**Kick-off memo: greenhouse spot-spraying drone**

A crop-protection research group wants to treat whitefly on gerberas plant by plant, instead of spraying the whole house. They need a small electric drone that finds the pest with a camera and puts a charged spray on it. Our laboratory workshop builds it to order, about 5 a year, each for one research partner. It is a premium instrument: reliable trials matter more than price. We have no equipment for cutting or laying up carbon fibre, and one technician does all the assembly.

What it must do:
- Carry 0.74 kg of spray liquid and hover for 0.22 h (13 minutes) on one 22.2 V battery, drawing 830 W.
- Weigh no more than 10 kg ready to fly, with full thrust at least 1.8 times its actual take-off weight.
- Stay within 1.4 x 1.4 m over the turning propellers, the size of the landing table, and 750 mm in height, for the transport rack.
- Clear irrigation lines 35 mm high when it lands, and survive three times its take-off weight on one side of the landing gear.
- Dose 0.2 to 8 ml a minute without dripping between spots, charged to as much as 7 kV.
- Let one person change battery and liquid in the greenhouse without tools. Liquid is never poured near the electronics.
- Carry the partner's vision computer (board 100 x 79 mm, holes on 86 x 58 mm) and a stereo camera that sees forward over the propellers. Researchers rewire and change sensors often.
- Let a person cut the supply to rotors, pump and high voltage, by hand on the ground and by radio in flight, with no software involved. If the radio link is lost, it lands by itself from 4 m.

It works indoors at 15 to 35 °C in humid air with drifting spray, but no rain.

The designer's answer:

**What a 13-minute hover asks for**

1. *Mass.* I budgeted 6.5 kg for the dry drone. The parts add up to about 7.45 kg, an estimate until it is weighed, so take-off is at 8.2 kg, or 80 N. Four rotors of 40 N give 160 N.

2. *Four propellers of 560 mm.* In a 1.4 m square, with 100 mm between tips, six rotors in two rows could be 400 mm across (0.75 m² of disc) and four could be 650 mm (1.33 m²). Six would need a third more power. With four, ideal hover power is 4 x 20.1^1.5 / √(2 x 1.2 x 0.246) = 470 W, so 830 W allows an overall efficiency of 57%. Propellers of 457 mm would need 1.2 times the power, about 1,000 W, and drain the whole pack in 13 minutes. At 560 mm the motors stand 660 mm apart.

3. *Direct drive.* The bought 240 rpm/V motor gives 0.04 N m per ampere, so 1.07 N m at 27 A. Hover takes about 0.5 N m against 0.7 rated; full thrust takes 0.5 x 40/20.1 = 1.0 N m. That is enough for seconds only. Two 696 bearings carry the shaft, and a clip under the lower one holds the thrust.

**Keeping the frame from ringing**

4. *Arms.* Hover speed is 4400 x √(20.1/40) = 3120 rpm, or 52 Hz, and about 50 Hz with the tank empty. Each arm is a 25 x 1.5 mm 6061 tube. Strength is no issue: 40 N x 237 mm / 614 mm³ = 15 MPa at the socket's mouth. Stiffness decides. I estimate the frame's first arm mode at 57 Hz; a 1 mm wall has 29% less second moment and would bring it to about 50 Hz, into the hover band. Carbon tube would be lighter, but we cannot cut it. The arms rise 3°, and the mounts are machined so that the rotors stand upright.

5. *Hub.* Two 1.52 mm plates of 7075 stand 46 mm apart, with the arm sockets screwed between them. One plate of the same total thickness would be hundreds of times softer in bending. Dowels at both ends of each tube keep the motor from rolling.

**Wet below, wiring on top**

6. *Cage.* Tank and battery lie side by side under the hub. A tank above would put every leak over the electronics. Each is strapped to a printed sled that slides out at the tail and is held by one thumb screw. The spray module hangs on the tank's side, with the battery opposite as a counterweight. Emptying the tank moves the centre of mass sideways by 0.74 x 39 / 7.45 = 4 mm, which the rotors trim out.

7. *Tank.* HDPE, rotationally moulded, bears spray mixes and has no seam. A welded box would have seams at every edge. This is the one mould that I accept at five a year. The floor falls to a sump at the tail.

8. *Open deck.* The computer and the upward cameras stand uncovered, because they are changed often. The stereo camera's lower eye is on a mast, 140 mm above the propeller hubs; on the deck itself the blades would cross the lower part of its view.

**A metered dose at high voltage**

9. *Pump.* A syringe would need refilling, and a gear pump needs a shut-off valve and has wetted parts to rinse. A peristaltic pump wets only its hose. Five rollers stand 72° apart on a 90° track, so one always closes the line. They leave 1.3 mm for two hose walls of 1.6 mm together. One turn moves about 0.15 ml. At 60 rpm I count on 0.09 N m from the stepper, which allows 0.09/0.0142 = 6 N of drag at the hose; the real drag must be measured.

10. *Nozzle.* The liquid is charged by a pin inside a PVC body. The return electrode is a ring at the root, and five PVC ribs in front of it bring the surface path from capillary to ring to about 90 mm, or 13 mm per kV at 7 kV. The sleeve is solvent-welded to the root, since a dry joint would lead from liquid to ring. The capillary holder unscrews for cleaning.

**Standing on a greenhouse floor**

11. *Legs.* Four 16 x 1 mm struts of 7075 lean outward 19° to skids 550 mm apart. Braces tie them to the lower tray. With three times the weight on one skid, each strut carries 121 N: 121 x sin 19° x 231 / 166 = 55 MPa in bending below the brace, and 89 MPa at the hub if the tray gave no support. Two M3 bolts hold each brace plate beside the struts, which stay undrilled where they bend most.

**Making it dead by hand**

12. *Stop loop.* Transistors feed rotors, pump and converter only while a loop through a key switch and the receiver's relay is closed. The key in the switch opens the loop; it is pulled before flight and stays on the ground. The transmitter's stop switch opens the relay at once. After a lost link the relay holds for 15 s, so that the flight controller can land.

**Making five a year**

- Hub plates, deck, controller plate and lower tray: laser-cut 7075, which needs only flat outlines.
- Upper tray, cage sides, side deck, brace plates and module lid: routed phenolic laminate, with inside corners to suit the cutter.
- Sockets, mounts, clamps and gear blocks: 6061, turned or milled.
- Struts, skids, arms and mast: sawn tube.
- Pods, tees, brace saddles, sleds and the spray module's housing: PA12 printed from powder, which needs no mould for their hollow shapes.
- Pump: milled acetal housing, turned 6061 rotor, laser-cut acrylic cover.
- Nozzle: turned PVC; electrodes and capillary: stainless steel 316.
- Bought: motors, propellers, speed controllers, battery, computer, cameras, radios, converter, hose and couplings.

**Cables and hose**

- The battery feeds the power board through a 125 A slow fuse, an anti-spark plug and a cord grip. Four motors at peak draw 108 A and the electronics 5 A, 113 A together, which is 13 A too much for a 100 A fuse; the pack's protection board is rated 125 A too. The plug carries 90 A lastingly and 120 A at peak. At 90 A each motor gets (90 - 5)/4 = 21 A, and the rotors lift 4 x 34 = 136 N, 1.7 times the weight: from rest the drone would climb 4 m in about a second, so more than 90 A cannot last in flight. At 113 A the 10 AWG leads warm by 2 to 3 °C a second. Each arm has a 30 A fuse, and its leads run inside the tube.
- Rubber trims line the cable windows in the hub.
- The hose runs from the tank's self-closing coupling through the pump and up to the nozzle in a loop. Two collars stop it from creeping.

**Assembly and service**

1. Build the spray module; screw it under the lower tray; close the cage.
2. Add the lower hub plate, then the legs.
3. Slide in the finished arms and pinch them; close the hub.
4. Fit deck and mast.
5. Slide in the tank, lay in the hose, close the pump, slide in the battery.
6. Test, then fit the propellers.

To change the hose, take off the pump cover and two spring clips.

**Check against the brief**

- Liquid 0.74 kg: not shown; the drawn tank holds about 0.75 l, but a wall 0.3 mm too thick takes 17 ml of it, so the mould must be made larger.
- Hover 0.22 h at 830 W: to be tested; it uses 183 of 222 Wh.
- 10 kg: 8.2 kg estimated, to be weighed.
- Thrust 1.8 times weight: 160/80 = 2.0 on paper, to be tested. The ratio holds only up to 9 kg.
- Size: met, 1220 x 1220 x 679 mm in 1400 x 1400 x 750.
- Lines 35 mm high: met between the skids at rest, with 43 mm under the hose loop, the lowest point there. A line across the skids would lie under them, so the buyer must say how the lines run; the hose's sag and the legs' spread in a hard landing are to be tested.
- Three times weight on one skid: struts pass, at 89 MPa of about 500 yield; the rest of the load path, above all the printed tees and braces, is to be tested.
- Dose: 0.15 to 9 ml a minute estimated; the rate and dripping between spots are to be tested.
- 7 kV: the converter reaches 8 kV; leakage back along the liquid in the hose is to be tested, and so is the hose barb's seal, which lies only about 11 mm from the ring: at 1.6 mm per kV, the root must be lengthened there.
- Changes without tools: met, by thumb screws, a plug and a coupling; the tank is filled off the drone.
- Computer and forward view: met, with posts on 86 x 58 mm and the blades about 11° below the lower eye's horizon.
- Manual and radio cut-off: planned in the circuit without flight software, though the receiver has firmware of its own, so the radio half is not met. Before release, a separate stop transmitter and receiver, both without firmware, must work the relay, with the same 15 s hold after a lost link, and report that loss to the flight controller so that it lands. Still to be worked out are a circuit that tells a stop from a lost link without a program, its range beside the drone's other radios, and the receiver's place and wiring; both cut-offs are to be tested. The key cannot safely go back in while the rotors turn, as its switch lies between them, so the manual half is not met either: a hand stop within reach from outside must be added before release. Landing from 4 m needs 0.27 m/s on average within the 15 s; to be tested.
- 15 to 35 °C, humid air and drift: not shown; the open deck eases rewiring, but its boards need a coating or cover before the test.
- Finding the pest and hitting it: to be tested.
- Cost: not costed.

Weak spots: the arm mode (57 Hz) and the mast (about 59 Hz, estimated) lie close above hover speed, and a hard climb passes through both. Both must be measured, and the arm tubes' walls thickened or the mast made wider if hover excites them. Motors and electronics at peak draw 113 A, more than the plug's lasting 90 A, so peaks must be short, on a test stand too; a current limit must be set before release. If the main fuse melts in flight the drone falls, so the buyer must be asked to keep people from under it. The model doesn't have the separate stop transmitter and receiver yet; it still has the receiver with firmware. The capillary's tip lies 265 mm from one rotor's axis in plan, inside its disc of 280 mm radius, so downwash may bend the spray; where it lands in hover is to be tested, and the nozzle moved if it misses.

design.py (build123d, millimetres) builds the pieces and their assembly, and ends with product, the parts list, where each made piece names the folder of its shop programs. Its other words: bodies: what moves as one, the first standing still; joins: how the copies of a body hold; joints: a tree, each at 0 in the pose drawn; loose: taken away before the rest moves; cables: drawn only; order: each copy with the way it comes from, and how far; show: about six seconds of the product at work; carries: the load of its use; yearly: how many are made in a year; spec: the ratings, loads, sizes and flows of such a product; drives: what moves each axis; tools: tool points with their payload; balances: it walks, flies, swims or balances. Part 1 of 4:

FILE: design.py
"""Greenhouse spot-spraying quadcopter: X frame on skids, open electronics deck, hanging tank and battery cage, electrospray module."""

import math

from build123d import *


# ---- Shop sizes
PLATE_T = 2.5
TRAY_T = 1.9
SHEET_T, SHEET_R = 1.52, 2  # aluminium sheet, and its inside bend radius
WALL = 2  # printed housings
M3, M3_CLEAR, M3_CORE = 3, 3.4, 2.5
PILOT, BOSS_D, PILOT_DEEP = 2.3, 7, 9  # for 2.9 tapping screws in PA12
PIN_D, PIN_SEAT = 3, 2.98  # ISO 2338 dowel and its reamed seat
LEAD_IN, EDGE = 0.3, 0.5  # chamfers
CUTTER_R = 2  # least inside radius of routed outlines
PRINT_PLAY, BOND_PLAY = 0.4, 0.05  # on the diameter or width: printed seats, and turned seats for epoxy
BUNDLE_LIP, TRIM_LIP, TRIM_T = 2, 4, 1  # rubber on the edges that cables pass

MOTOR_XY = 330
MOTOR_R = MOTOR_XY * math.sqrt(2)
ARM_ANGLES = (-45, 45, 135, 225)  # near right, far right, far left, near left
ARM_Z, HUB_GAP = 411, 46  # middle of the hub, room between its plates
LOWER_TOP = ARM_Z - HUB_GAP / 2
LOWER_Z = LOWER_TOP - SHEET_T
UPPER_Z = ARM_Z + HUB_GAP / 2
UPPER_TOP = UPPER_Z + SHEET_T
UPPER_D = 360
CABLE_WINDOW, NARROW_WINDOW, NARROW_WAYS = (48, 56), (30, 60), [(-72, 12), (101, 0)]  # these have a rubber trim
UPPER_WAYS, LOWER_WAYS = [(0, -98, 90)], [(82, 0, 0), (-82, 0, 0), (0, -84, 90)]  # x, y and turn of the cable windows
UPPER_WINDOWS = [(x, y, *NARROW_WINDOW) for x, y in NARROW_WAYS] + [(0, 0, 56, 48), (0, 84, 56, 56), (0, 154, 62, 28), (0, -152, 56, 26), (0, -51, 52, 18), (-132, 36, 40, 44)]  # x, y, length, width
LOWER_QUARTER = [(140, 110), (82, 168)]  # corners of the lower plate
LOWER_WINDOWS = [(0, 84, 60, 48), (0, 0, 76, 68), (0, 143, 66, 34), (0, -143, 66, 34)]
WINDOW_R = 8
SPACER_SPOTS = [(x, y) for x in (-77, -41, 41, 77) for y in (-150, 150)] + [(128, 0), (-128, 0)]
POST_D, POST_TAP, POST_DRILL = 6, 7, 9.5
GRIP_AT, GRIP_SIZE, GRIP_SCREW = (-110, -44), (8, 30, 11), 11  # holds the battery leads under the lower plate
MAIN_LEAD, GRIP_SLOT = 5.5, 4.8  # the leads, and the depth of the slot that squeezes them

# ---- Arms
ARM_D, ARM_WALL, ARM_L, ARM_START = 25, 1.5, 245, 160
DIHEDRAL = 3
RISE = math.tan(math.radians(DIHEDRAL))
ARM_MID = 130  # at this radius an arm's axis is in the middle of the hub
SOCKET_D, SOCKET_L, COLLAR_D, COLLAR_L = 29, 70, 31, 16  # the sleeve at an arm's root, from the tube's end outward
SOCKET_SEAT, SOCKET_WAY, SOCKET_WAIST = ARM_D + 0.05, 23, 26.5
FLANGE_Z, FLANGE_T, FLANGE_D, FLANGE_W, FLANGE_SCREW, FLANGE_TAP = (-46, 0), 7, 58, 30, 11, 7.5  # two flanges stand between the hub's plates
LOWER_RADII, UPPER_RADII = ([ARM_START + z + FLANGE_T / 2 + side * HUB_GAP / 2 * RISE for z in FLANGE_Z] for side in (1, -1))  # of their screws: the flanges lean with the arm
LUG_W, LUG_REACH, LUG_R = 12, 22.5, 2.5
PINCH_SCREWS, SLIT_W, SLIT_L = [(19, 58), (19, 66)], 2.4, 34  # under the axis, and along it
SEAT_Z = 432  # floor to the motors' seats
DISH_R, MOUNT_T, MOUNT_W, MOUNT_ROOT, MOUNT_KINK = 36, 5, 42, -96, -58
MOUNT_POCKET, MOUNT_RIM, POCKET_X, GROMMET_SEAT = 2, 3.5, -22, 19  # the neck stays at full thickness
HUMP_W, HUMP_H, HUMP_END, HUMP_R = 30, 8.5, -54, 8
SEAT_END, SEAT_END_R = -57, 9.525 / 2  # the tube's seat ends in the ball mill's radius
MOUNT_AXIS_Z = ARM_Z + (MOTOR_R - ARM_MID) * RISE - SEAT_Z  # tube axis under the motor
ROOT_PIN, MOUNT_PIN = ARM_START + 3, -78  # the dowels, from the hub's axis and from the motor's
CLAMP_END, CLAMP_TOP, CLAMP_LOW, CLAMP_R = -62, -MOUNT_T - 0.5, -23.5, 12  # four screws draw the clamp's gap shut on the tube
CLAMP_EAR, CLAMP_SPOT = CLAMP_LOW + CLAMP_R, 6.35
CLAMP_SCREWS = [(x, y) for x in (-89, -69) for y in (-17, 17)]
POD_SCREWS = [(-56, -17), (-56, 17)]
DISH_SCREWS = [(16, -26), (16, 26)]
LEAD_X = -41  # here the phase leads pass through a grommet of these sizes
GROMMET_HOLE = 12  # hole in the panel
GROMMET_T = 3  # panel thickness
GROMMET_BORE = 8  # bore, for the cable
GROMMET_OD = 16  # flange diameter
GROMMET_F = 2  # flange thickness, each side
GROMMET_H = 7  # height over all
GROMMET_SKIN = 0  # skin that closes the bore at the outer face, 0 if open
SHAFT_OPENING, DISH_VENTS = 12, [(x, y) for x in (-12, 12) for y in (-14, 14)]  # cooling air for the motor
POD_TOP = -MOUNT_T
POD_ROWS = [(CLAMP_END + PRINT_PLAY, -22.2, 2.6), (-54, -21.5, 2.7), (-40, -19.5, 3), (-26, -17, 3.3), (-12, -15, 3.6),
            (0, -13, 4), (12, -12, 4), (22, -11.5, 4), (29, -11, 3.8), (33, -10.5, 3.4), (35, -10, 3), (35.8, -9, 2.5)]  # x, underside, fullness
POD_WALL, POD_SEAT, DISH_SEAT, POD_BOSS = 1.8, -12.5, -9, 7.8
ESC_X, ESC_SIZE = -27, (36, 22, 6)
PIN_SLOT = PIN_D + 0.05  # a dowel at each end of the tube keeps the motor upright
ARM_SLOTS = [(-PIN_D, 5), (ARM_L - 17, ARM_L - 13.5)]  # along the tube's top, between the centres of each slot's ends

# ---- Motor 5012 and propeller 22 x 6.6; heights from the motor's seat
BELL_D, MOTOR_H, BASE_D, BASE_T = 55.6, 38, 52, 5
SKIRT_Z, FLUX_Z, CROWN_Z = 6, 13, 30
STATOR_D, STATOR_Z, STATOR_H, SLOTS, POLES, AIR_GAP = 48.8, 15, 12, 24, 28, 0.3
YOKE_D, TOOTH_W, COIL_END, MAGNET_D = 28, 2.4, 3, 53.2
SHAFT_D, TUBE_D, BEARING_D, BEARING_W, BEARING_Z = 6, 20, 15, 5, (2.5, 26)  # 696 bearings
MOTOR_SCREWS = [(12.5, 0), (0, 12.5), (-12.5, 0), (0, -12.5)]  # four M3 on a 25 circle
PROP_SCREWS, PROP_PILOT = [(6, 0), (-6, 0)], 4  # two M3 at 12
PROP_HUB, CAP_SIZE = (48, 20, 8), (44, 18, 3.04)
BLADE_ROWS = [(16, 14, 0, 5.5), (30, 20, 11, 4.8), (48, 34, 16, 4.2), (72, 43, 15, 3.8), (110, 44, 13, 3.3), (155, 38, 10, 2.8),
              (200, 30, 7.5, 2.2), (240, 22, 6.5, 1.7), (266, 15, 5.5, 1.3), (280, 7, 5.5, 1)]  # radius, chord, pitch angle, thickness
PROP_ANGLES = (3, 25, 86, 113)

# ---- Landing gear
TRACK, SKID_D, SKID_L, STRUT_D, STRUT_L, STRUT_X, LEAN, GEAR_WALL = 550, 12, 396, 16, 388, 59, 19, 1
SLOPE = math.tan(math.radians(LEAN))
LEG_L = (LOWER_Z - SKID_D / 2) / math.cos(math.radians(LEAN))  # skid axis to the lower plate, along the strut
GEAR_Y = TRACK / 2 - (LOWER_Z - SKID_D / 2) * SLOPE
GEAR_BOSS, GEAR_LONG, GEAR_FLANGE, GEAR_FLOOR, GEAR_SCREW, GEAR_END_R, GEAR_BORE = 21, 28, 16, 6, 15.5, 5, 16.15
GEAR_TAP, GEAR_DRILL = 6.5, 8.5
STRUT_FOOT = LEG_L - GEAR_FLOOR - STRUT_L
TEE_D, TEE_H, TEE_BOLT, TEE_EARS, TEE_L, TEE_W = 20, 36, 27, 24, 22, 19
SKID_PLUG_HEAD, SKID_PLUG_L, SKID_PLUG_D = 2, 8, 9.7
BRACE_Z, BRACE_L, BRACE_H, BRACE_DEEP = 238, 139, 28, 21.5
BRACE_S = (BRACE_Z - SKID_D / 2) / math.cos(math.radians(LEAN))  # along the strut
BRACE_Y = TRACK / 2 - (BRACE_Z - SKID_D / 2) * SLOPE
BRACE_BOLTS = [(-44, 0), (44, 0)]  # beside the struts, which stay whole where they bend most
LEDGE_L, LEDGE_REACH, LEDGE_T, LEDGE_BOLT = 70, 28, 6, (25, 22)  # carries the lower tray
WICK_AT, WICK_ANGLE, WICK_D, WICK_L, WICK_TAB = (-92, 2), 33, 8, 36, 5

# ---- Stack
HANGER_L, CAGE_H = 63, 95
ROOF_TOP = LOWER_Z - HANGER_L
ROOF_Z = ROOF_TOP - PLATE_T
TRAY_TOP = ROOF_Z - CAGE_H
TRAY_Z = TRAY_TOP - TRAY_T
HANGER_SPOTS = [(x, y) for x in (-108, 100) for y in (-66, 66)]
SIDE_Y, SIDE_X, TAB_X, TAB_L = 74, (-112, 90), (-70, 48), 20
SIDE_WINDOW, SIDE_PITCH, SIDE_WINDOW_X = (39, 68), 45, 18
CAGE_SPOTS = [(x, y) for x in (-117, 95) for y in (-SIDE_Y, SIDE_Y)]
TRAY_HALF, TRAY_END = 80, BRACE_Y - 12
TRAY_OUTLINE = [(-128, TRAY_HALF + 2), (-128, -TRAY_HALF - 2), (-80, -TRAY_HALF - 2), (-56, -106), (-56, -128), (-40, -144), (-40, -TRAY_END),
                (40, -TRAY_END), (40, -150), (84, -130), (84, -TRAY_HALF), (155, -TRAY_HALF), (155, 46), (110, TRAY_HALF), (62, TRAY_HALF),
                (40, 108), (40, TRAY_END), (-40, TRAY_END), (-40, 108), (-62, TRAY_HALF + 2)]
TRAY_WINDOWS = [(x, y, 80, 46) for x in (-58, 39) for y in (-37, 35)] + [(0, 118, 56, 76), (16, -106, 94, 42), (0, -152, 36, 30), (131, 0, 30, 50)]
ROOF_X = (-123, 108)
ROOF_WINDOWS = [(-98, 18, 30, 56), (0, 62, 80, 16), (0, -62, 80, 16)]
TAIL_X = -116  # tank and battery each lie on a sled that slides out to the tail
SLED_T, SLED_RAIL, SLED_FRONT, SLED_LIP, SLED_TAIL, SLED_NOTCH = 4, 6, 89, 4, (9, 16), 24  # tail: length and height of the lip that the sled is pulled by
SLED_PLAY, TAIL_PLAY, SLED_TONGUE, STRAP_WAY = 0.5, 2.5, (8, 30, 3), (22, 2)  # play at the front lip and at the tail's: tanks and packs vary in length
SLED_LOCK = (TAIL_X - TAIL_PLAY - SLED_TAIL[0] / 2, 21)  # a thumb screw comes up through the tray into an insert
INSERT_D, INSERT_L = 4, 4  # M3 heat-set insert
GUIDE_Y, GUIDE_RAIL, GUIDE_BAR = -3.5, (7, 5), (9, 128, 10)  # a rail between the sleds, and the bar that stops them and holds their tongues down
GUIDE_SCREWS = [(SLED_FRONT + GUIDE_BAR[0] / 2, y) for y in (-60, GUIDE_Y, 60)] + [(0, GUIDE_Y)]
TANK_Y, TANK_W, TANK_WALL, TANK_R, TANK_FRONT, TANK_TOP = -39, 60, 3, 6, 84, 91
TANK_PROFILE = [(TAIL_X, SLED_T), (-88, SLED_T), (-68, 12), (TANK_FRONT, 16), (TANK_FRONT, TANK_TOP), (TAIL_X, TANK_TOP)]  # x, height over the tray; the floor drains to a sump
TANK_STRAPS, TANK_SADDLES = (-58,), ((-58, 32, 17), (75, 19, 21))  # saddles: x, length, height
OUTLET_Z, OUTLET_HOLE, BUSH_FLANGE, BUSH_BORE = 18, 12, (16, 2), 8  # in the tail wall
VALVE_BODY, VALVE_STEM, VALVE_SOCKET, VALVE_WAY, STRAINER = (14, 12), (8.4, 8), (7, 9), 3, (7.5, 22)  # diameter, length
ELBOW_L, ELBOW_DROP = 10, 8
CABLE_HOLE, BUNDLE_HOLE = (122, -58), 18  # where the module's cables pass the tray, and their grommet's hole
NECK_X, NECK_D, NECK_TOP, FILL_SLOT = -94, 28, 103, 35  # the neck is the tank's highest point
NECK_THREAD, NECK_PITCH, NECK_TAP = 24, 1.5, 15  # M24 x 1.5
FILLER_HEAD, FILLER_L, FILLER_RELIEF, FILLER_HOLLOW = (31, 12), 11, (21.6, 3), (17, 20)  # its head is knurled; diameter, length
SEAL_D, SEAL_T, SEAL_GAP = 29, 2, 1.6  # flat gasket, and the room that it is squeezed into
VENT_D, MEMBRANE_D, MEMBRANE_T = 1.5, 10, 0.3  # lets air in as the tank empties, and no liquid out
BATTERY_Y, BATTERY_SIZE, PAD_T = 35.5, (182, 67, 68), 2
BATTERY_X = TAIL_X + BATTERY_SIZE[0] / 2
BATTERY_STRAPS, STRAP_W, STRAP_T = (-72, 22), 20, 1.5
PLUG_SIZE, PLUG_LIFT, HOLDER_SIZE, HOLDER_EARS = (21, 23, 10), 3, (26, 18, 16), (42, 9, 2)  # XT90
HOLDER_AT, HOLDER_SCREWS = (-88, GUIDE_Y), [(-17, 0), (17, 0)]  # under the tray, clear of both sleds
PLUG_FACE = 11  # from the holder's middle to where the two plugs meet
BOX_POST, BOX_WALL = 25, 1.5  # the cover is screwed from above on four spacers
BOX_X, BOX_SIZE = 14, (184, 90, BOX_POST + BOX_WALL)
BOX_SCREWS = [(x, y) for x in (-85, 85) for y in (-38, 38)]
BOARD_T, BOARD_R, BOARD_HOLE, BOARD_SPACER = 1.6, 4, 3.2, 10
SPRAY_BOARD, SPRAY_HOLES = (110, 64), [(x, y) for x in (-50, 50) for y in (-27, 27)]
SPRAY_LAMP, PLUG_WINDOW = (-42, 29), (104, 23)  # lamp and sockets face a window in the cover's far wall
SPRAY_PLUGS = {"programming": -33, "supply": -20, "link": -7, "light": 5, "converter": 18, "pump": 35}  # x of each; no two are alike
VOLTS, ARM_AMPS = 22.2, 27  # the battery, and each motor's peak
STOP_DELAY = 15  # seconds from a lost link until the receiver's stop relay opens
POWER_BOARD, POWER_HOLES = (100, 100), [(x, y) for x in (-18, 18) for y in (-45, 45)]
MAIN_PADS = [(-38, -8), (-38, 8)]  # battery plus and minus
POWER_PLUG, POWER_MOUTH, POWER_POLES = 53, 64, 5  # an arm's XT30 socket: radii of its middle and mouth, and its pitch
SIGNAL_PLUGS = [(43, -23), (43, 23), (-43, 23), (-43, -23)]  # one beside each
BRANCH_PLUGS, LINK_PLUG = [(0, 44), (44, 0), (0, -44)], (-22.5, 0)  # regulator, spray board, logic supply; flight controller
STOP_PLUGS = [(0, -27), (0, 27)]  # arming switch and the receiver's stop relay
FRAME_X, FRAME_SIZE = 110, (42, 76, 106)  # pest camera's frame
FRAME_SCREWS = [(x, y) for x in (8, 36) for y in (-33, 33)]
PEST_Z, PEST_L, HOOD_Z, LIGHT_Z, LIGHT_L, UNIT_SCREW = 33, 28, 47, 82, 36, 10
LENS_THREAD = 12  # S-mount, M12 x 0.5

# ---- Spray module; its sizes from the housing's rim, midway across its width
MODULE_Y, MODULE_W = -95, 70
MODULE_Z = TRAY_Z - HUB_GAP - PLATE_T
MODULE_X = (-66, 100)
MODULE_PROFILE = [(MODULE_X[0], 0), (MODULE_X[0], -37), (-48, -50), (14, -70), (58, -70), (88, -56), (MODULE_X[1], -33), (MODULE_X[1], 0)]
MODULE_SCREWS = [(x, y) for x in (-61.5, 95.5) for y in (-30.5, 30.5)]
MODULE_POSTS = [(x, y) for x in (-42, 74) for y in (-25, 7)]
LID_HOLE = (-2, 20)  # the cables' way in
RANGER_X, RANGER_SIZE = 30, (20, 30, 34)
HV_AT, HV_SIZE = (34, 0), (44, 26, 16)
PUMP_AT = (-22, -24)
# The pump's motor is a NEMA 14 stepper
STEPPER_S = 35  # side of the square flange
STEPPER_L = 34  # body length behind the flange's face
STEPPER_P = 26  # pitch of the four screw holes
STEPPER_HOLE = 3  # screw hole: thread's diameter (NEMA 8 to 17, tapped) or through hole (23, 34)
STEPPER_DEEP = 4  # depth of the screw hole
STEPPER_PILOT = 22  # centring boss's diameter
STEPPER_PH = 2  # centring boss's height
STEPPER_D = 5  # shaft diameter
STEPPER_SL = 22  # shaft's length from the flange's face
STEPPER_FLAT = 4.5  # from the flat, or the keyway's floor, to the shaft's far side; equal to D if round
STEPPER_CUT = 5  # width of the flat or keyway
STEPPER_CL = 15  # length of the flat or keyway from the shaft's end
STEPPER_FRONT = 7  # front end cap's thickness
STEPPER_REAR = 8  # rear end cap's thickness
STEPPER_CH = 4  # chamfer of the four corners
STEPPER_HEAD = 0  # room cut in the corners for screw heads, radius; 0 if the holes are tapped
STEPPER_WIRE = 1.1  # lead's outer diameter
PUMP_SCREWS = [(-STEPPER_P / 2, STEPPER_P / 2), (STEPPER_P / 2, -STEPPER_P / 2)]
PUMP_BOLTS = [(x, -y) for x, y in PUMP_SCREWS]  # these hold housing and motor while the cover is off
PUMP_S, PUMP_H, PUMP_BORE, PUMP_CORNER, PUMP_HOLE, COVER_T = 40, 20.8, 31, 5, 3.2, 4
PUMP_FLOOR, PUMP_SPIGOT, PUMP_PILOT = 3, (27, 1.7), STEPPER_PILOT + 0.05  # the track is centred on the stepper's own boss
HEAD_SLOT, KEY_HOLE = 6.35, 4  # room for the screw heads; a way for the set screw's key, which is the drain too
CHANNEL_W, CHANNEL_DEEP = 3.175, 4.4  # guides the hose
ROTOR_Z, ROTOR_HUB, ROTOR_FLANGE, ROTOR_BORE, GRUB_Z = 4.2, (14, 9), (29.5, 4.5), 5.02, 5.5
ROLLERS, ROLLER_R, ROLLER_PIN, ROLLER_SEAT = 5, 9.7, 4, 3.98  # 684 bearings, 1.3 from the track: the hose's two walls are 1.6
ROLLER_Z = ROTOR_Z + ROTOR_HUB[1] + ROTOR_FLANGE[1] + 0.5
HOSE_D, HOSE_BORE, HOSE_BEND, HOSE_TURN_X, LOOP_Z = 3.2, 1.6, 12, 25, 122
HOSE_STOP = (6, 4)  # two collars lie against the pump, so that the hose does not creep
WRAP_R = (PUMP_BORE - HOSE_D) / 2
NOZZLE_Z = -16
ROOT_SPIGOT, ROOT_FLANGE, ROOT_BODY, ROOT_SOCKET, ROOT_WELL = (12, 20), (30, 3), (15, 23), (10, 6), (6, 18)  # diameter, length; the live pin stands deep in the well
ROOT_SCREW, RETURN_HOLE = 11.5, (20, 5)  # the return lead's own way through the housing: beside the axis, and its diameter
PORT_D, PORT_CORE, PORT_SPOT, PORT_X, PORT_FACE, PORT_TAP, PORT_DRILL = 5, 4.2, 9, 9, 6.3, 6.5, 8  # M5, cut in the PVC
DUCT_D, DUCT_X = 3.5, 6  # the liquid's way through root and sleeve, and where it starts
RIBS, RIB_D, RIB_L, RIB_GAP, SLEEVE_D = 6, 16, 8.5, 3, 12.5  # the first rib is the ring electrode
SLEEVE_L = RIBS * RIB_L + (RIBS - 1) * RIB_GAP
RING_D, RING_FLAT, RING_SCREW = 17, 8.1, 2  # the solder tag is screwed on a flat
NOSE_D, NOSE_L, NOSE_TIP = 9, 12, (4, 3)  # the needle guide, and its cone: diameter, length
NOSE_THREAD, NOSE_PITCH, NOSE_SHANK, NOSE_RELIEF, NOSE_TAP, NOSE_DRILL, NOSE_WAY = 6, 1, 8, (4.6, 2), 10, 12, 2  # M6: the tip is unscrewed to clean or change it
NEEDLE_D, NEEDLE_BORE, NEEDLE_L, NEEDLE_SEAT, NEEDLE_OUT = 0.9, 0.5, 14, (0.95, 8), 6  # the capillary's tip stands free in front of everything
ELECTRODE_D, ELECTRODE_SEAT, ELECTRODE_L, ELECTRODE_X, BOOT_L = 2, 2.05, 18, -10, 26
CLIP_BAND, CLIP_SQUEEZE, CLIP_EAR = (0.3, 3), 0.2, 3  # spring clips on the barbs: thickness and width of the band
# The solder tag on the ring electrode, M2
SOLDER_TAG_HOLE, SOLDER_TAG_RING, SOLDER_TAG_T, SOLDER_TAG_L, SOLDER_TAG_WIDE, SOLDER_TAG_EYE = 2.2, 4.2, 0.3, 9, 2.2, 1
BARB_THREAD, BARB_HEX, BARB_TAIL, BARB_BORE = 5, 3, 6, 1.1  # M5

# ---- Decks, mast and brackets
DECK_POST = 50
DECK_Z = UPPER_TOP + DECK_POST
DECK_TOP = DECK_Z + SHEET_T
DECK_X, DECK_HALF = (-58, 92), 98
DECK_SPOTS = [(x, y) for x in (-47, 47) for y in (-90, 90)]
DECK_WINDOWS = [(-4, 28, 64, 44), (0, -28, 72, 18), (0, 79, 72, 22), (70, 57, 26, 52), (72, -58, 22, 52)]
DAMPER_SPOTS, DAMPER_HOLE, DAMPER_H, FC_PLATE, FC_SIZE = [(x, y) for x in (-36, 36) for y in (-32, 32)], 7, 10, (90, 80), (85, 44, 26)
COMPUTER_Y, COMPUTER_SIZE, COMPUTER_HOLES = 28, (100, 79), [(x, y) for x in (-43, 43) for y in (-29, 29)]
SIDE_DECK_AT, SIDE_DECK, SIDE_DECK_POST = (-122, -40), (60, 64), 30
SIDE_DECK_HOLES = [(x, y) for x in (-24, 24) for y in (-26, 26)]
BRIDGE_AT, BRIDGE_SIZE, BRIDGE_CAMERA, BRIDGE_AERIAL = (14, -62), (72, 28, 30), 13, -21
BRIDGE_SCREWS = [(x, y) for x in (-32.5, 32.5) for y in (-9, 9)]
CAMERA_SIZE = (40, 28, 16)
RAMP_AT, RAMP_ANGLE, RAMP_FOOT, RAMP_L, RAMP_T, RAMP_CAMERA = (-36, -56), 25, (20, 28, 10), 68, 4, 46
RAMP_SCREWS = [(-13, -8), (-13, 8)]
SWITCH_AT, SWITCH_SIZE, SWITCH_EARS, SWITCH_TILT = (-23, -87), (24, 16, 14), (40, 2.5), 25  # its key comes out along the lanyard
SWITCH_SCREWS, WEDGE_SCREWS, WEDGE_SIZE = [(-16, 0), (16, 0)], [(-6, 0), (6, 0)], (40, 17, 14)
KEY_PIN, KEY_HEAD, KEY_EYE = (4, 9), (16, 14, 6), 9
CLIP_SPOTS, CLIP_BORE, CLIP_T, CLIP_W, CLIP_REACH = [(-58, -138, -30), (41, -162, 140)], 3, 1.2, 10, 8  # x, y and turn of the P-clips on the wire aerial
RADIO_AT, RADIO_SIZE, HOLSTER_FLOOR, HOLSTER_H = (113, -60), (28, 11, 53), 24, 56
HOLSTER_SCREWS = [(-10, 0), (10, 0)]
SENSOR_X, SENSOR_L, SENSOR_H, SENSOR_R, SENSOR_WINDOW = 134, 48, 48, 3, (26, 20, 30)  # window: length, height, middle
SENSOR_BOLTS, SENSOR_PIVOT, SENSOR_TIES = [(7, 0), (21, 0)], (40, 14), [(5.5, 43), (42.5, 43)]
LIDAR_SIZE = (46, HUB_GAP, 19)
MAST_X, MAST_D, MAST_WALL, MAST_L = 71, 8, 1.5, 125
FOOT_FLANGE, FOOT_BOSS, FOOT_BORE, FOOT_FLOOR, FOOT_BOLT, FOOT_GRUB = (32, 3), (16, 22), 8.1, 3, 11.5, 15
HEAD_SOCKET, HEAD_X, HEAD_W, HEAD_H, HEAD_FACE = 16, (-6, 18), 28, 80, 3
USB_LEAD, TIE_Z, TIE_TURN, TIE_W, TIE_T = 3, (45, 75), -30, 2.5, 1  # the stereo camera's lead is tied to the mast at these heights over the deck
HEAD_SCREWS, HEAD_EYES, EYE_D, HEAD_NOTCH = (5, 75), (19, 61), 9, (8, -8, 4)  # notch for the camera's lead: x of its end, y, width
TAG_AT, TAG_SIZE, TAG_T = (-53, -212, 290), (20, 42), 0.5

UP = (Align.CENTER, Align.CENTER, Align.MIN)
DOWN = (Align.CENTER, Align.CENTER, Align.MAX)
CUT = Mode.SUBTRACT


# ---- Features that many pieces share
def pegs(d, spots, z0, z1, mode=Mode.ADD):
    with Locations(*[(x, y, z0) for x, y in spots]):
        Cylinder(d / 2, z1 - z0, align=UP, mode=mode)


def holes(d, spots, z0=0, z1=PLATE_T):
    pegs(d, spots, z0, z1, CUT)


def brick(size, at=(0, 0, 0), r=0, mode=Mode.ADD):
    """A block that stands on at, its upright edges rounded by r."""
    with BuildSketch(Plane.XY, mode=Mode.PRIVATE) as plan:
        RectangleRounded(size[0], size[1], r) if r else Rectangle(size[0], size[1])
    with Locations(at):
        add(Solid.extrude(plan.face(), (0, 0, size[2])), mode=mode)


def windows(openings):
    for x, y, length, width in openings:
        with Locations((x, y)):
            RectangleRounded(length, width, min(WINDOW_R, length / 2 - 1, width / 2 - 1), mode=CUT)


def shifted(spots, x, y):
    return [(a + x, b + y) for a, b in spots]


def turned(profile):
    """A solid of revolution about z, from its (radius, z) corners."""
    with BuildPart() as piece:
        with BuildSketch(Plane.XZ):
            Polygon(*profile, align=None)
        revolve(axis=Axis.Z)
    return piece.part


def ring(outside, bore, z0, z1):
    return turned([(bore / 2, z0), (outside / 2, z0), (outside / 2, z1), (bore / 2, z1)])


def arm_spots(radius, side):
    return [(radius * math.cos(a) - side * math.sin(a), radius * math.sin(a) + side * math.cos(a)) for a in map(math.radians, ARM_ANGLES)]


def flange_screws(radii):
    return [(radius, side) for radius in radii for side in (-FLANGE_SCREW, FLANGE_SCREW)]


LOWER_SPOTS, UPPER_SPOTS = ([spot for screw in flange_screws(radii) for spot in arm_spots(*screw)] for radii in (LOWER_RADII, UPPER_RADII))
GEAR_SPOTS = [(x, side * (GEAR_Y + step)) for x in (-STRUT_X, STRUT_X) for side in (-1, 1) for step in (-GEAR_SCREW, GEAR_SCREW)]
GRIP_FACE = Location((*GRIP_AT, LOWER_Z), (0, 0, 45))
GRIP_SPOTS = shifted([(-side * GRIP_SCREW * math.sqrt(0.5), side * GRIP_SCREW * math.sqrt(0.5)) for side in (-1, 1)], *GRIP_AT)
LEDGE_SPOTS = [(x, side * (BRACE_Y - LEDGE_BOLT[1])) for x in (-LEDGE_BOLT[0], LEDGE_BOLT[0]) for side in (-1, 1)]
FOOT_BOLTS = [(FOOT_BOLT * math.cos(a), FOOT_BOLT * math.sin(a)) for a in map(math.radians, (60, 180, 300))]
MAST_SPOTS = shifted(FOOT_BOLTS, MAST_X, 0)  # the mast's foot is screwed through the deck into three posts of its own
LOCK_SPOTS = [(SLED_LOCK[0], y + SLED_LOCK[1]) for y in (TANK_Y, BATTERY_Y)]


# ---- Hub
def cable_windows(ways):
    with Locations(*[Location((x, y), turn) for x, y, turn in ways]):
        RectangleRounded(*CABLE_WINDOW, WINDOW_R, mode=CUT)


def make_upper_plate():
    with BuildPart() as plate:
        with BuildSketch():
            Circle(UPPER_D / 2)
            windows(UPPER_WINDOWS)
            cable_windows(UPPER_WAYS)
        extrude(amount=SHEET_T)
        holes(M3_CLEAR, UPPER_SPOTS + SPACER_SPOTS + DECK_SPOTS + MAST_SPOTS + shifted(SIDE_DECK_HOLES, *SIDE_DECK_AT) + shifted(HOLSTER_SCREWS, *RADIO_AT) + shifted(SENSOR_BOLTS, SENSOR_X, 0))
        holes(M3_CLEAR, [spot[:2] for spot in CLIP_SPOTS])
        holes(DAMPER_HOLE, DAMPER_SPOTS)
    return plate.part


def make_lower_plate():
    half = LOWER_QUARTER + [(-x, y) for x, y in reversed(LOWER_QUARTER)]
    with BuildPart() as plate:
        with BuildSketch() as outline:
            Polygon(*half, *[(-x, -y) for x, y in half], align=None)
            fillet(outline.vertices(), WINDOW_R)
            windows(LOWER_WINDOWS)
            cable_windows(LOWER_WAYS)
        extrude(amount=SHEET_T)
        holes(M3_CLEAR, LOWER_SPOTS + SPACER_SPOTS + GEAR_SPOTS + HANGER_SPOTS + POWER_HOLES + GRIP_SPOTS)
    return plate.part


def post(length):
    r = POST_D / 2
    with BuildPart() as piece:
        add(turned([(0, 0), (r - LEAD_IN, 0), (r, LEAD_IN), (r, length - LEAD_IN), (r - LEAD_IN, length), (0, length)]))
        for d, depth in ((M3, POST_TAP), (M3_CORE, POST_DRILL)):
            holes(d, [(0, 0)], 0, depth)
            holes(d, [(0, 0)], length - depth, length)
    return piece.part


def make_spacer():
    return post(HUB_GAP)


def make_deck_post():
    return post(DECK_POST)


def make_hanger():
    return post(HANGER_L)


def make_cage_post():
    return post(CAGE_H)


def arm_axis(radius):
    """On the axis of an arm that points along x, with z along the tube and x downward."""
    return Location((radius, 0, ARM_Z + (radius - ARM_MID) * RISE), (0, 90 - DIHEDRAL, 0))


def collar_plan():
    with BuildSketch() as plan:
        Circle(COLLAR_D / 2)
        Rectangle(LUG_REACH, LUG_W, align=(Align.MIN, Align.CENTER))
        fillet(plan.vertices().filter_by(lambda v: abs(v.Y) > 1), LUG_R)
    return plan.sketch


def make_arm_socket():
    """Screwed between the hub's plates by its flanges; the tube slides in to a shoulder, and two screws draw the slit nose shut."""
    (rear, front), way, waist, flange, seat = FLANGE_Z, SOCKET_WAY / 2, SOCKET_WAIST / 2, FLANGE_D / 2, SOCKET_SEAT / 2
    with BuildPart() as socket:
        add(turned([(0, rear), (flange, rear), (flange, rear + FLANGE_T), (waist, rear + FLANGE_T), (waist, front), (flange, front), (flange, front + FLANGE_T),
                    (SOCKET_D / 2, front + FLANGE_T), (SOCKET_D / 2, SOCKET_L), (0, SOCKET_L)]))
        with Locations(arm_axis(ARM_START).inverse()):
            brick((4 * SOCKET_L, FLANGE_W, HUB_GAP), (ARM_START, 0, LOWER_TOP), mode=Mode.INTERSECT)
        extrude(collar_plan().moved(Location((0, 0, SOCKET_L))), amount=COLLAR_L, dir=(0, 0, -1))
        add(turned([(0, rear), (way + 2 * EDGE, rear), (way, rear + 2 * EDGE), (way, 0), (seat, 0), (seat, SOCKET_L - EDGE), (seat + EDGE, SOCKET_L), (0, SOCKET_L)]), mode=CUT)
        with Locations(arm_axis(ARM_START).inverse()):
            for d, depth in ((M3, FLANGE_TAP), (M3_CORE, POST_DRILL)):
                holes(d, flange_screws(LOWER_RADII), LOWER_TOP, LOWER_TOP + depth)
                holes(d, flange_screws(UPPER_RADII), UPPER_Z - depth, UPPER_Z)
            holes(PIN_SEAT, [(ROOT_PIN, 0)], ARM_Z, UPPER_Z)
            brick((2 * SLIT_L, SLIT_W, HUB_GAP / 2), (ARM_START + SOCKET_L, 0, LOWER_TOP), SLIT_W / 2 - 0.01, CUT)
        with Locations(Rot(90, 0, 0)):
            holes(M3, PINCH_SCREWS, -LUG_W, 0)
            holes(M3_CLEAR, PINCH_SCREWS, 0, LUG_W)
    return socket.part


def make_cord_grip():
    with BuildPart() as grip:
        brick(GRIP_SIZE, r=2)
        brick((2 * GRIP_SIZE[0], 2 * MAIN_LEAD + 1, GRIP_SLOT), mode=CUT)
        holes(PILOT, [(0, -GRIP_SCREW), (0, GRIP_SCREW)], 0, PILOT_DEEP)
    return grip.part


def circuit_board(size, spots):
    with BuildPart() as board:
        brick((*size, BOARD_T), r=BOARD_R)
        holes(BOARD_HOLE, spots, 0, BOARD_T)
    return board.part


def make_power_board():
    with BuildPart() as board:
        add(circuit_board(POWER_BOARD, POWER_HOLES))
        holes(4.4, MAIN_PADS, 0, BOARD_T)  # for the 10 AWG leads
    return board.part


def make_spray_board():
    return circuit_board(SPRAY_BOARD, SPRAY_HOLES)


# ---- Arms
def make_arm_tube():
    with BuildPart() as tube:
        add(ring(ARM_D, ARM_D - 2 * ARM_WALL, 0, ARM_L))
        with BuildSketch(Plane.YZ):
            for start, end in ARM_SLOTS:
                SlotCenterPoint((0, (start + end) / 2), (0, end), PIN_SLOT)
        extrude(amount=-ARM_D, mode=CUT)
    return tube.part


FLARE = math.asin(DISH_R / math.hypot(MOUNT_KINK, MOUNT_W / 2)) - math.atan2(MOUNT_W / 2, -MOUNT_KINK)  # from the kink to the dish, as a tangent


def mount_half_width(x):
    if x > -DISH_R * math.sin(FLARE):
        return math.sqrt(DISH_R**2 - x**2)
    return MOUNT_W / 2 + max(x - MOUNT_KINK, 0) * math.tan(FLARE)


def mount_plan():
    x = -DISH_R * math.sin(FLARE)
    side = [(MOUNT_ROOT, MOUNT_W / 2), (MOUNT_KINK, MOUNT_W / 2), (x, mount_half_width(x))]
    with BuildSketch() as plan:
        with BuildLine():
            Polyline(*reversed(side), *[(a, -b) for a, b in side])
            ThreePointArc((x, -side[2][1]), (DISH_R, 0), side[2])
        make_face()
        fillet(plan.vertices().filter_by_position(Axis.X, MOUNT_KINK - 1, MOUNT_KINK + 1), 40)
        fillet(plan.vertices().group_by(Axis.X)[0], CUTTER_R)
    return plan.sketch


def mount_pocket():
    with BuildSketch() as pocket:
        add(mount_plan())
        offset(amount=-MOUNT_RIM)
        with Locations((MOUNT_ROOT, 0)):
            Rectangle(2 * (POCKET_X - MOUNT_ROOT), 2 * MOUNT_W, mode=CUT)
        with Locations(*DISH_SCREWS):
            Circle(4, mode=CUT)
        fillet([v for v in pocket.vertices() if v.X < POCKET_X + 1 or v.X > 0 and abs(v.Y) > 1], 3.5)
    return pocket.sketch


def hump_plan():
    with BuildSketch() as plan:
        with Locations(((MOUNT_ROOT + HUMP_END) / 2, 0)):
            Rectangle(HUMP_END - MOUNT_ROOT, HUMP_W)
        fillet(plan.vertices().group_by(Axis.X)[-1], HUMP_R + 2)
    return plan.sketch


def tube_axis(x):
    """On the arm's axis at x from the motor, with z along the tube."""
    return Location((x, 0, MOUNT_AXIS_Z + x * RISE), (0, 90 - DIHEDRAL, 0))


def make_motor_mount():
    with BuildPart() as seat:
        with Locations(tube_axis(SEAT_END)):
            Cylinder(ARM_D / 2, -MOUNT_ROOT, align=DOWN)
        fillet(seat.edges().filter_by(GeomType.CIRCLE).sort_by(Axis.X)[-1], SEAT_END_R)
    with BuildPart() as mount:
        extrude(mount_plan(), amount=-MOUNT_T)
        extrude(hump_plan(), amount=HUMP_H)
        fillet(mount.edges().group_by(Axis.Z)[-1].filter_by(lambda e: e.center().X > MOUNT_ROOT + 1), HUMP_R)
        add(seat.part, mode=CUT)
        extrude(mount_pocket().moved(Location((0, 0, -MOUNT_T))), amount=MOUNT_POCKET, dir=(0, 0, 1), mode=CUT)
        holes(GROMMET_SEAT, [(LEAD_X, 0)], -MOUNT_T, MOUNT_POCKET - MOUNT_T)
        holes(GROMMET_HOLE, [(LEAD_X, 0)], -MOUNT_T, 0)
        holes(SHAFT_OPENING, [(0, 0), *DISH_VENTS], -MOUNT_T, 0)
        holes(M3_CLEAR, MOTOR_SCREWS, -MOUNT_T, 0)
        holes(M3, CLAMP_SCREWS + POD_SCREWS + DISH_SCREWS, -MOUNT_T, 0)
        holes(PIN_SEAT, [(MOUNT_PIN, 0)], 0, HUMP_H)
    return mount.part


def make_mount_clamp():
    """The lower half of the split clamp that holds a motor mount on its tube."""
    length, middle = CLAMP_END - MOUNT_ROOT, (CLAMP_END + MOUNT_ROOT) / 2
    with BuildPart() as clamp:
        brick((length, HUMP_W, CLAMP_TOP - CLAMP_LOW), (middle, 0, CLAMP_LOW))
        fillet(clamp.edges().filter_by(Axis.X).group_by(Axis.Z)[0], CLAMP_R)
        brick((length, MOUNT_W, CLAMP_TOP - CLAMP_EAR), (middle, 0, CLAMP_EAR), CUTTER_R)
        with Locations(tube_axis(middle)):
            Cylinder(ARM_D / 2, 2 * length, mode=CUT)
            Box(ARM_D, ARM_D, 2 * length, align=(Align.MAX, Align.CENTER, Align.CENTER), mode=CUT)
        holes(CLAMP_SPOT, CLAMP_SCREWS, CLAMP_LOW, CLAMP_EAR)
        holes(M3_CLEAR, CLAMP_SCREWS, CLAMP_EAR, CLAMP_TOP)
    return clamp.part


def pod_hull(rows, wall):
    """A spoon under the mount: half superellipses, lofted along the arm."""
    sections = []
    for x, low, full in rows:
        half, top = mount_half_width(x) - wall, POD_TOP + wall
        turns = [k * math.pi / 12 for k in (0, 0.4, 1.2, 2.4, 4, 6, 8, 9.6, 10.8, 11.6, 12)]
        points = [(x, half * math.copysign(abs(math.cos(t)) ** (2 / full), math.cos(t)), top + (low + wall - top) * round(math.sin(t), 9) ** (2 / full)) for t in turns]
        sections.append(Wire([Edge.make_spline(points, parameters=list(range(11))), Edge.make_line(points[-1], points[0])]))
    return Solid.make_loft(sections)


def make_pod():
    with BuildPart() as hollow:
        add(pod_hull(POD_ROWS, POD_WALL))
        brick((DISH_R - 3 - HUMP_END, 2 * DISH_R, 30), ((DISH_R - 3 + HUMP_END) / 2, 0, -30), mode=Mode.INTERSECT)
    with BuildPart() as pod:
        add(pod_hull(POD_ROWS, 0))
        add(hollow.part, mode=CUT)
        brick((ESC_SIZE[0] - 8, ESC_SIZE[1] - 4, 2.5), (ESC_X, 0, POD_SEAT - 2.5))  # pad under the speed controller
        for y in (-6, 6):
            brick((14, WALL, 5), (ESC_X - 7, y, POD_SEAT - 5))
        pegs(BOSS_D + 1.5, DISH_SCREWS, DISH_SEAT - 1.2, POD_TOP)
        pegs(POD_BOSS, POD_SCREWS, POD_SEAT, POD_TOP)
        with Locations(tube_axis(HUMP_END + 1)):
            Cylinder((ARM_D + PRINT_PLAY) / 2, -MOUNT_ROOT, align=DOWN, mode=CUT)  # the leads' way out of the tube
        holes(M3_CLEAR, POD_SCREWS + DISH_SCREWS, -25, 0)
        for x, y in POD_SCREWS:  # seats for the screw heads, open to the side
            brick((6.2, 12.2, 14), (x, y + math.copysign(3, y), POD_SEAT - 14), 3, CUT)
        holes(6.2, DISH_SCREWS, -25, DISH_SEAT)
        for x in (-2, 4, 10, 16):  # cooling air
            brick((2.5, 26, 10), (x, 0, -18), 1, CUT)
    return pod.part


def make_propeller_cap():
    with BuildPart() as cap:
        with BuildSketch():
            SlotOverall(*CAP_SIZE[:2])
        extrude(amount=CAP_SIZE[2])
        holes(M3_CLEAR, PROP_SCREWS, 0, CAP_SIZE[2])
        holes(PROP_PILOT + 0.3, [(0, 0)], 0, CAP_SIZE[2])
    return cap.part


# ---- Bought motor, with its inside, and propeller
def make_motor_base():
    seat, low, high = BEARING_D / 2, BEARING_Z[0] + BEARING_W, BEARING_Z[1]
    with BuildPart() as base:
        add(turned([(seat, 0), (BASE_D / 2, 0), (BASE_D / 2, BASE_T), (TUBE_D / 2, BASE_T), (TUBE_D / 2, high + BEARING_W), (seat, high + BEARING_W), (seat, high),
                    (seat - 1, high), (seat - 1, low), (seat, low)]))
        with PolarLocations(19.5, 6, 30):
            brick((7, 13, BASE_T), r=3, mode=CUT)
        holes(M3, MOTOR_SCREWS, 0, BASE_T + 1)
    return base.part


def make_stator_core():
    with BuildPart() as core:
        with BuildSketch(Plane.XY.offset(STATOR_Z)):
            Circle(STATOR_D / 2)
            Circle(STATOR_D / 2 - 1.2, mode=CUT)
            with PolarLocations(STATOR_D / 2, SLOTS, 180 / SLOTS):
                Rectangle(4, 1.4, mode=CUT)
            with PolarLocations((STATOR_D + YOKE_D) / 4 - 0.7, SLOTS):
                Rectangle((STATOR_D - YOKE_D) / 2, TOOTH_W)
            Circle(YOKE_D / 2)
            Circle(TUBE_D / 2, mode=CUT)
        extrude(amount=STATOR_H)
    return core.part


def make_windings():
    inner, outer, middle = YOKE_D / 2 + 0.3, STATOR_D / 2 - 1.6, STATOR_Z + STATOR_H / 2
    with BuildPart() as coil:
        for r in (inner, outer):
            with BuildSketch(Plane.YZ.offset(r)):
                with Locations((0, middle)):
                    RectangleRounded(2 * r * math.tan(math.pi / SLOTS) - 0.3, STATOR_H + 2 * COIL_END, 1.5)
        loft(ruled=True)
        brick((STATOR_D, TOOTH_W, STATOR_H), (inner, 0, STATOR_Z), mode=CUT)
    with BuildPart() as windings:
        add(ring(2 * inner + 5, 2 * inner + 1, STATOR_Z - COIL_END - 1.5, STATOR_Z - COIL_END + 0.5))  # links between the coils
        with PolarLocations(0, SLOTS):
            add(coil.part)
    return windings.part


def make_magnets():
    bore = STATOR_D + 2 * AIR_GAP
    with BuildPart() as magnets:
        add(ring(MAGNET_D, bore, STATOR_Z - 1, STATOR_Z + STATOR_H))
        with PolarLocations(bore / 2, POLES):
            brick((6, 0.8, STATOR_H), (0, 0, STATOR_Z), mode=CUT)
    return magnets.part


def make_flux_ring():
    return ring(BELL_D, MAGNET_D, FLUX_Z, CROWN_Z)


def make_bell_skirt():
    return turned([(BELL_D / 2 - 1.5, SKIRT_Z), (BELL_D / 2 - 0.6, SKIRT_Z), (BELL_D / 2, SKIRT_Z + 1), (BELL_D / 2, FLUX_Z), (BELL_D / 2 - 1.5, FLUX_Z)])


def make_bell_crown():
    r, hub = BELL_D / 2, BEARING_Z[1] + BEARING_W
    with BuildPart() as crown:
        add(turned([(SHAFT_D / 2, hub), (4.2, hub), (4.2, hub + 1), (11, hub + 1), (r - 2, hub + 1), (r - 2, CROWN_Z), (r, CROWN_Z), (r, CROWN_Z + 3.5),
                    (r - 2, CROWN_Z + 5), (11, MOTOR_H), (SHAFT_D / 2, MOTOR_H)]))
        with PolarLocations(18.5, 6, 30):
            brick((11, 12, MOTOR_H), r=3.5, mode=CUT)
        holes(M3, PROP_SCREWS, CROWN_Z, MOTOR_H)
    return crown.part


def make_motor_shaft():
    r, p, groove, top = SHAFT_D / 2, PROP_PILOT / 2, BEARING_Z[0], MOTOR_H + PROP_HUB[2] + 2
    return turned([(0, 0.6), (r, 0.6), (r, groove - 0.7), (2.5, groove - 0.7), (2.5, groove), (r, groove), (r, MOTOR_H), (p, MOTOR_H), (p, top - 0.4), (p - 0.4, top), (0, top)])


def make_shaft_clip():
    with BuildPart() as clip:
        add(ring(11, 5, BEARING_Z[0] - 0.7, BEARING_Z[0]))
        brick((6, 4.1, BEARING_Z[0]), (3, 0, 0), mode=CUT)
    return clip.part


def make_bearing_outer():
    return turned([(4.7, 0.1), (6.5, 0.1), (6.5, 0), (BEARING_D / 2, 0), (BEARING_D / 2, BEARING_W), (6.5, BEARING_W), (6.5, BEARING_W - 0.1), (4.7, BEARING_W - 0.1), (4.7, BEARING_W - 0.5),
                   (6.1, BEARING_W - 0.5), (6.1, 3.6), (6.6, 2.9), (6.6, 2.1), (6.1, 1.4), (6.1, 0.5), (4.7, 0.5)])  # race and two shields


def make_bearing_inner():
    with BuildPart() as inner:
        add(ring(8.9, SHAFT_D, 0, BEARING_W))
        with Locations((0, 0, BEARING_W / 2)), PolarLocations(5.3, 8):
            Sphere(1.2)
    return inner.part


def propeller(hand):
    """hand 1 turns anticlockwise seen from above, -1 clockwise."""
    foil = [(0.35, 0), (0.28, 0.42), (0.05, 0.68), (-0.3, 0.5), (-0.65, 0.04)], [(-0.65, -0.08), (-0.3, -0.12), (0.05, -0.32), (0.28, -0.32), (0.35, 0)]
    sections = []
    for r, chord, pitch, thick in BLADE_ROWS:
        c, s = math.cos(math.radians(pitch)), math.sin(math.radians(pitch))
        upper, lower = ([(r, hand * (u * chord * c - v * thick * s), PROP_HUB[2] / 2 - 0.4 + u * chord * s + v * thick * c) for u, v in side] for side in foil)
        sections.append(Wire([Edge.make_spline(upper), Edge.make_line(upper[-1], lower[0]), Edge.make_spline(lower)]))
    with BuildPart() as prop:
        brick(PROP_HUB, r=6)
        with PolarLocations(0, 2):
            add(Solid.make_loft(sections))
        holes(M3_CLEAR, PROP_SCREWS, 0, PROP_HUB[2])
        holes(PROP_PILOT + 0.05, [(0, 0)], 0, PROP_HUB[2])
    return prop.part


def make_propeller_ccw():
    return propeller(1)


def make_propeller_cw():
    return propeller(-1)


def make_speed_controller():
    with BuildPart() as esc:
        brick((*ESC_SIZE[:2], 4.5), r=2)
        with GridLocations(0, 4, 1, 5):
            brick((ESC_SIZE[0] - 14, 1.5, ESC_SIZE[2]), (4, 0, 0))
    return esc.part


# ---- Landing gear
def gear_plan():
    with BuildSketch() as plan:
        tip = GEAR_SCREW + 0.5
        a = math.asin((GEAR_BOSS / 2 + 0.5 - GEAR_END_R) / tip)
        with Locations((0, tip), (0, -tip)):
            Circle(GEAR_END_R)
        Circle(GEAR_BOSS / 2 + 0.5)
        flank = [((GEAR_BOSS / 2 + 0.5) * math.cos(a), (GEAR_BOSS / 2 + 0.5) * math.sin(a)), (GEAR_END_R * math.cos(a), tip + GEAR_END_R * math.sin(a))]
        half = flank + [(-x, y) for x, y in reversed(flank)]
        Polygon(*half, *[(-x, -y) for x, y in half], align=None)
    return plan.sketch


def make_gear_block():
    """z runs down the strut; the face on the lower plate is tilted by the strut's lean."""
    with BuildPart() as block:
        extrude(gear_plan().moved(Location((0, 0, GEAR_FLANGE))), amount=2 * GEAR_FLANGE, dir=(0, 0, -1))
        pegs(GEAR_BOSS, [(0, 0)], GEAR_FLANGE, GEAR_LONG)
        holes(GEAR_BORE, [(0, 0)], GEAR_FLOOR, GEAR_LONG)
        with Locations(Rot(LEAN, 0, 0)):
            Box(60, 80, 40, align=DOWN, mode=CUT)
            for d, depth in ((M3, GEAR_TAP), (M3_CORE, GEAR_DRILL)):
                holes(d, [(0, -GEAR_SCREW), (0, GEAR_SCREW)], 0, depth)
    return block.part


def make_strut():
    with BuildPart() as tube:
        add(ring(STRUT_D, STRUT_D - 2 * GEAR_WALL, 0, STRUT_L))
        with Locations(Location((0, 0, TEE_BOLT - STRUT_FOOT), (0, 90, 0))):
            Cylinder(M3_CLEAR / 2, 2 * STRUT_D, mode=CUT)
    return tube.part


def make_skid():
    with BuildPart() as tube:
        add(ring(SKID_D, SKID_D - 2 * GEAR_WALL, -SKID_L / 2, SKID_L / 2))
        with Locations(*[Location((0, 0, z), (90, 0, 0)) for z in (-STRUT_X, STRUT_X)]):
            Cylinder(M3_CLEAR / 2, 2 * SKID_D, mode=CUT)
    return tube.part

def make_skid_plug():
    r, head = SKID_PLUG_D / 2, SKID_D / 2
    return turned([(0, -SKID_PLUG_L), (r - EDGE, -SKID_PLUG_L), (r, EDGE - SKID_PLUG_L), (r, 0), (head, 0), (head, SKID_PLUG_HEAD - EDGE), (head - EDGE, SKID_PLUG_HEAD),
                   (0, SKID_PLUG_HEAD)])


def make_tee():
    """About the skid's axis: a saddle, open below, and the strut's leaning socket."""
    with BuildPart() as tee:
        brick((TEE_L, TEE_W, 12), (0, 0, -4.5), 3)
        with Locations(Rot(-LEAN, 0, 0)):
            pegs(TEE_D, [(0, 0)], 4, TEE_H)
            with Locations(Location((0, 0, TEE_BOLT), (0, 90, 0))):
                Cylinder(4, TEE_EARS)
                Cylinder(M3_CLEAR / 2, TEE_EARS, mode=CUT)
            holes(STRUT_D + PRINT_PLAY, [(0, 0)], STRUT_FOOT, TEE_H)
            with Locations((0, 0, TEE_H - 0.5)):
                Cone((STRUT_D + PRINT_PLAY) / 2, (STRUT_D + PRINT_PLAY) / 2 + 0.5, 0.5, align=UP, mode=CUT)
        Cylinder((SKID_D + PRINT_PLAY) / 2, 2 * TEE_L, rotation=(0, 90, 0), mode=CUT)
        Box(2 * TEE_L, SKID_D + PRINT_PLAY, SKID_D, align=DOWN, mode=CUT)
        with Locations(Rot(-90, 0, 0)):
            holes(M3_CLEAR, [(0, 0)], -TEE_W, TEE_W)
            holes(7.5, [(0, 0)], TEE_W / 2, TEE_W)  # the screw head's seat
    return tee.part


def make_brace_saddle():
    """About the middle between two struts, which are bonded in its eyes; the ledge lies level."""
    ledge = TRAY_Z - BRACE_Z
    with BuildPart() as saddle:
        brick((LEDGE_L, LEDGE_REACH, LEDGE_T), (0, LEDGE_REACH / 2, ledge - LEDGE_T), 3)
        holes(M3_CLEAR, [(-LEDGE_BOLT[0], LEDGE_BOLT[1]), LEDGE_BOLT], ledge - LEDGE_T, ledge)
        with Locations(Rot(-LEAN, 0, 0)):
            brick((BRACE_L, BRACE_DEEP, BRACE_H), (0, 0, -BRACE_H / 2), 1.5)
            holes(STRUT_D + PRINT_PLAY, [(-STRUT_X, 0), (STRUT_X, 0)], -BRACE_H, BRACE_H)
            for x in (-22, 22):
                brick((34, BRACE_DEEP, BRACE_H - 3 * WALL), (x, -3, 1.5 * WALL - BRACE_H / 2), mode=CUT)  # hollow
            with Locations(Location((0, -BRACE_DEEP / 2, 0), (-90, 0, 0))):
                holes(M3_CLEAR, BRACE_BOLTS, 0, BRACE_DEEP)
                holes(PILOT, [(0, 0)], 0, PILOT_DEEP)
    return saddle.part


def make_brace_plate():
    with BuildPart() as plate:
        brick((BRACE_L, BRACE_H, PLATE_T), r=3)
        holes(M3_CLEAR, BRACE_BOLTS + [(0, 0)])
    return plate.part


def wick_axis():
    return Plane((*WICK_AT, -STRUT_D / 2), z_dir=(-math.sin(math.radians(WICK_ANGLE)), -math.cos(math.radians(WICK_ANGLE)), 0)).location


def make_wick_holder():
    """On the brace plate's outer face, hooked round its end."""
    end = -BRACE_L / 2 - PRINT_PLAY
    with BuildPart() as holder:
        with BuildSketch(Plane.XY.offset(-STRUT_D)) as side:
            Polygon((end, -14), (end, 14), (-88, 14), (-104, -2), (-94, -14), align=None)
            fillet(side.vertices().filter_by(lambda v: v.X < end - 1), 3)
        extrude(amount=STRUT_D + WICK_TAB, dir=(0, 0, 1))
        brick((38, 14, WICK_TAB), (BRACE_BOLTS[0][0] - 12, 0, 0), 3)
        holes(M3_CLEAR, BRACE_BOLTS[:1], 0, WICK_TAB)
        with Locations(wick_axis()):
            Cylinder((WICK_D + PRINT_PLAY) / 2, WICK_L, align=UP, mode=CUT)
    return holder.part


def make_wick():
    return turned([(0, 0), (WICK_D / 2, 0), (WICK_D / 2, WICK_L - 10), (5, WICK_L - 9), (5, WICK_L - 3), (1, WICK_L), (0, WICK_L)])


# ---- Stack
def tab_slots():
    with Locations(*[(x, y) for x in TAB_X for y in (-SIDE_Y, SIDE_Y)]):
        SlotCenterToCenter(TAB_L - 0.5, PLATE_T + 0.2, mode=CUT)


def make_lower_tray():
    with BuildPart() as tray:
        with BuildSketch() as outline:
            Polygon(*TRAY_OUTLINE, align=None)
            fillet(outline.vertices(), 4)
            windows(TRAY_WINDOWS)
            tab_slots()
        extrude(amount=TRAY_T)
        holes(M3_CLEAR, CAGE_SPOTS + LEDGE_SPOTS + GUIDE_SCREWS + LOCK_SPOTS + shifted(MODULE_POSTS, 0, MODULE_Y) + shifted(FRAME_SCREWS, FRAME_X, 0) + shifted(HOLDER_SCREWS, *HOLDER_AT))
        holes(BUNDLE_HOLE, [CABLE_HOLE])
    return tray.part


def make_upper_tray():
    with BuildPart() as tray:
        with BuildSketch():
            with Locations((sum(ROOF_X) / 2, 0)):
                RectangleRounded(ROOF_X[1] - ROOF_X[0], 2 * TRAY_HALF, 5)
            windows(ROOF_WINDOWS + [(BOX_X, 0, 84, 66)])
            tab_slots()
            with Locations((ROOF_X[0], TANK_Y)):  # open to the tail, so that the tank slides out
                SlotCenterToCenter(2 * (NECK_X - ROOF_X[0]), FILL_SLOT, mode=CUT)
        extrude(amount=PLATE_T)
        holes(M3_CLEAR, CAGE_SPOTS + HANGER_SPOTS + shifted(BOX_SCREWS + SPRAY_HOLES, BOX_X, 0))
    return tray.part


def make_cage_side():
    with BuildPart() as side:
        with BuildSketch():
            with Locations((sum(SIDE_X) / 2, 0)):
                RectangleRounded(SIDE_X[1] - SIDE_X[0], CAGE_H, 2)
            with Locations(*[(x, 0) for x in TAB_X]):
                Rectangle(TAB_L, CAGE_H + 2 * PLATE_T)
                with GridLocations(TAB_L + 3, CAGE_H, 2, 2):
                    Circle(1.5, mode=CUT)  # relief at each tab's root
            with Locations((SIDE_WINDOW_X, 1)), GridLocations(SIDE_PITCH, 0, 3, 1):
                RectangleRounded(*SIDE_WINDOW, 3, mode=CUT)
        extrude(amount=PLATE_T)
    return side.part


def side_body(profile, width, inset, corner):
    """A side profile (x, z), drawn in by inset, and extruded about y = 0."""
    with BuildPart() as piece:
        with BuildSketch(Plane.XZ) as side:
            Polygon(*profile, align=None)
            if inset:
                offset(amount=-inset, kind=Kind.INTERSECTION)
            fillet(side.vertices(), corner - inset)
        extrude(amount=width / 2 - inset, both=True)
    return piece.part


OUTLET_FACE = Location((TAIL_X, 0, OUTLET_Z), (0, -90, 0))  # z out of the tank's tail wall, x upward


def tank_body(inset):
    """The tank's outside, or a face that lies inset inside it; the neck is left out."""
    with BuildPart() as body:
        with BuildSketch(Plane.XZ) as side:
            Polygon(*TANK_PROFILE, align=None)
            fillet(side.vertices().filter_by(lambda v: TAIL_X + 1 < v.X < TANK_FRONT - 1), 3 * TANK_R)
            if inset:
                offset(amount=-inset, kind=Kind.INTERSECTION)
        extrude(amount=TANK_W / 2 - inset, both=True)
        ends = body.edges().filter_by(Axis.Y).filter_by(lambda e: not TAIL_X + TANK_R < e.center().X < TANK_FRONT - TANK_R)
        fillet(ends + body.edges().filter_by(Axis.Y, reverse=True), TANK_R - inset)
    return body.part


def make_tank():
    core = NECK_THREAD - NECK_PITCH
    with BuildPart() as tank:
        add(tank_body(0))
        pegs(NECK_D, [(NECK_X, 0)], TANK_TOP - 1, NECK_TOP)
        add(tank_body(TANK_WALL), mode=CUT)
        holes(core, [(NECK_X, 0)], TANK_TOP - 2 * TANK_WALL, NECK_TOP)
        holes(NECK_THREAD, [(NECK_X, 0)], NECK_TOP - NECK_TAP, NECK_TOP)
        with Locations(OUTLET_FACE):
            holes(OUTLET_HOLE, [(0, 0)], -2 * TANK_WALL, 0)
    return tank.part
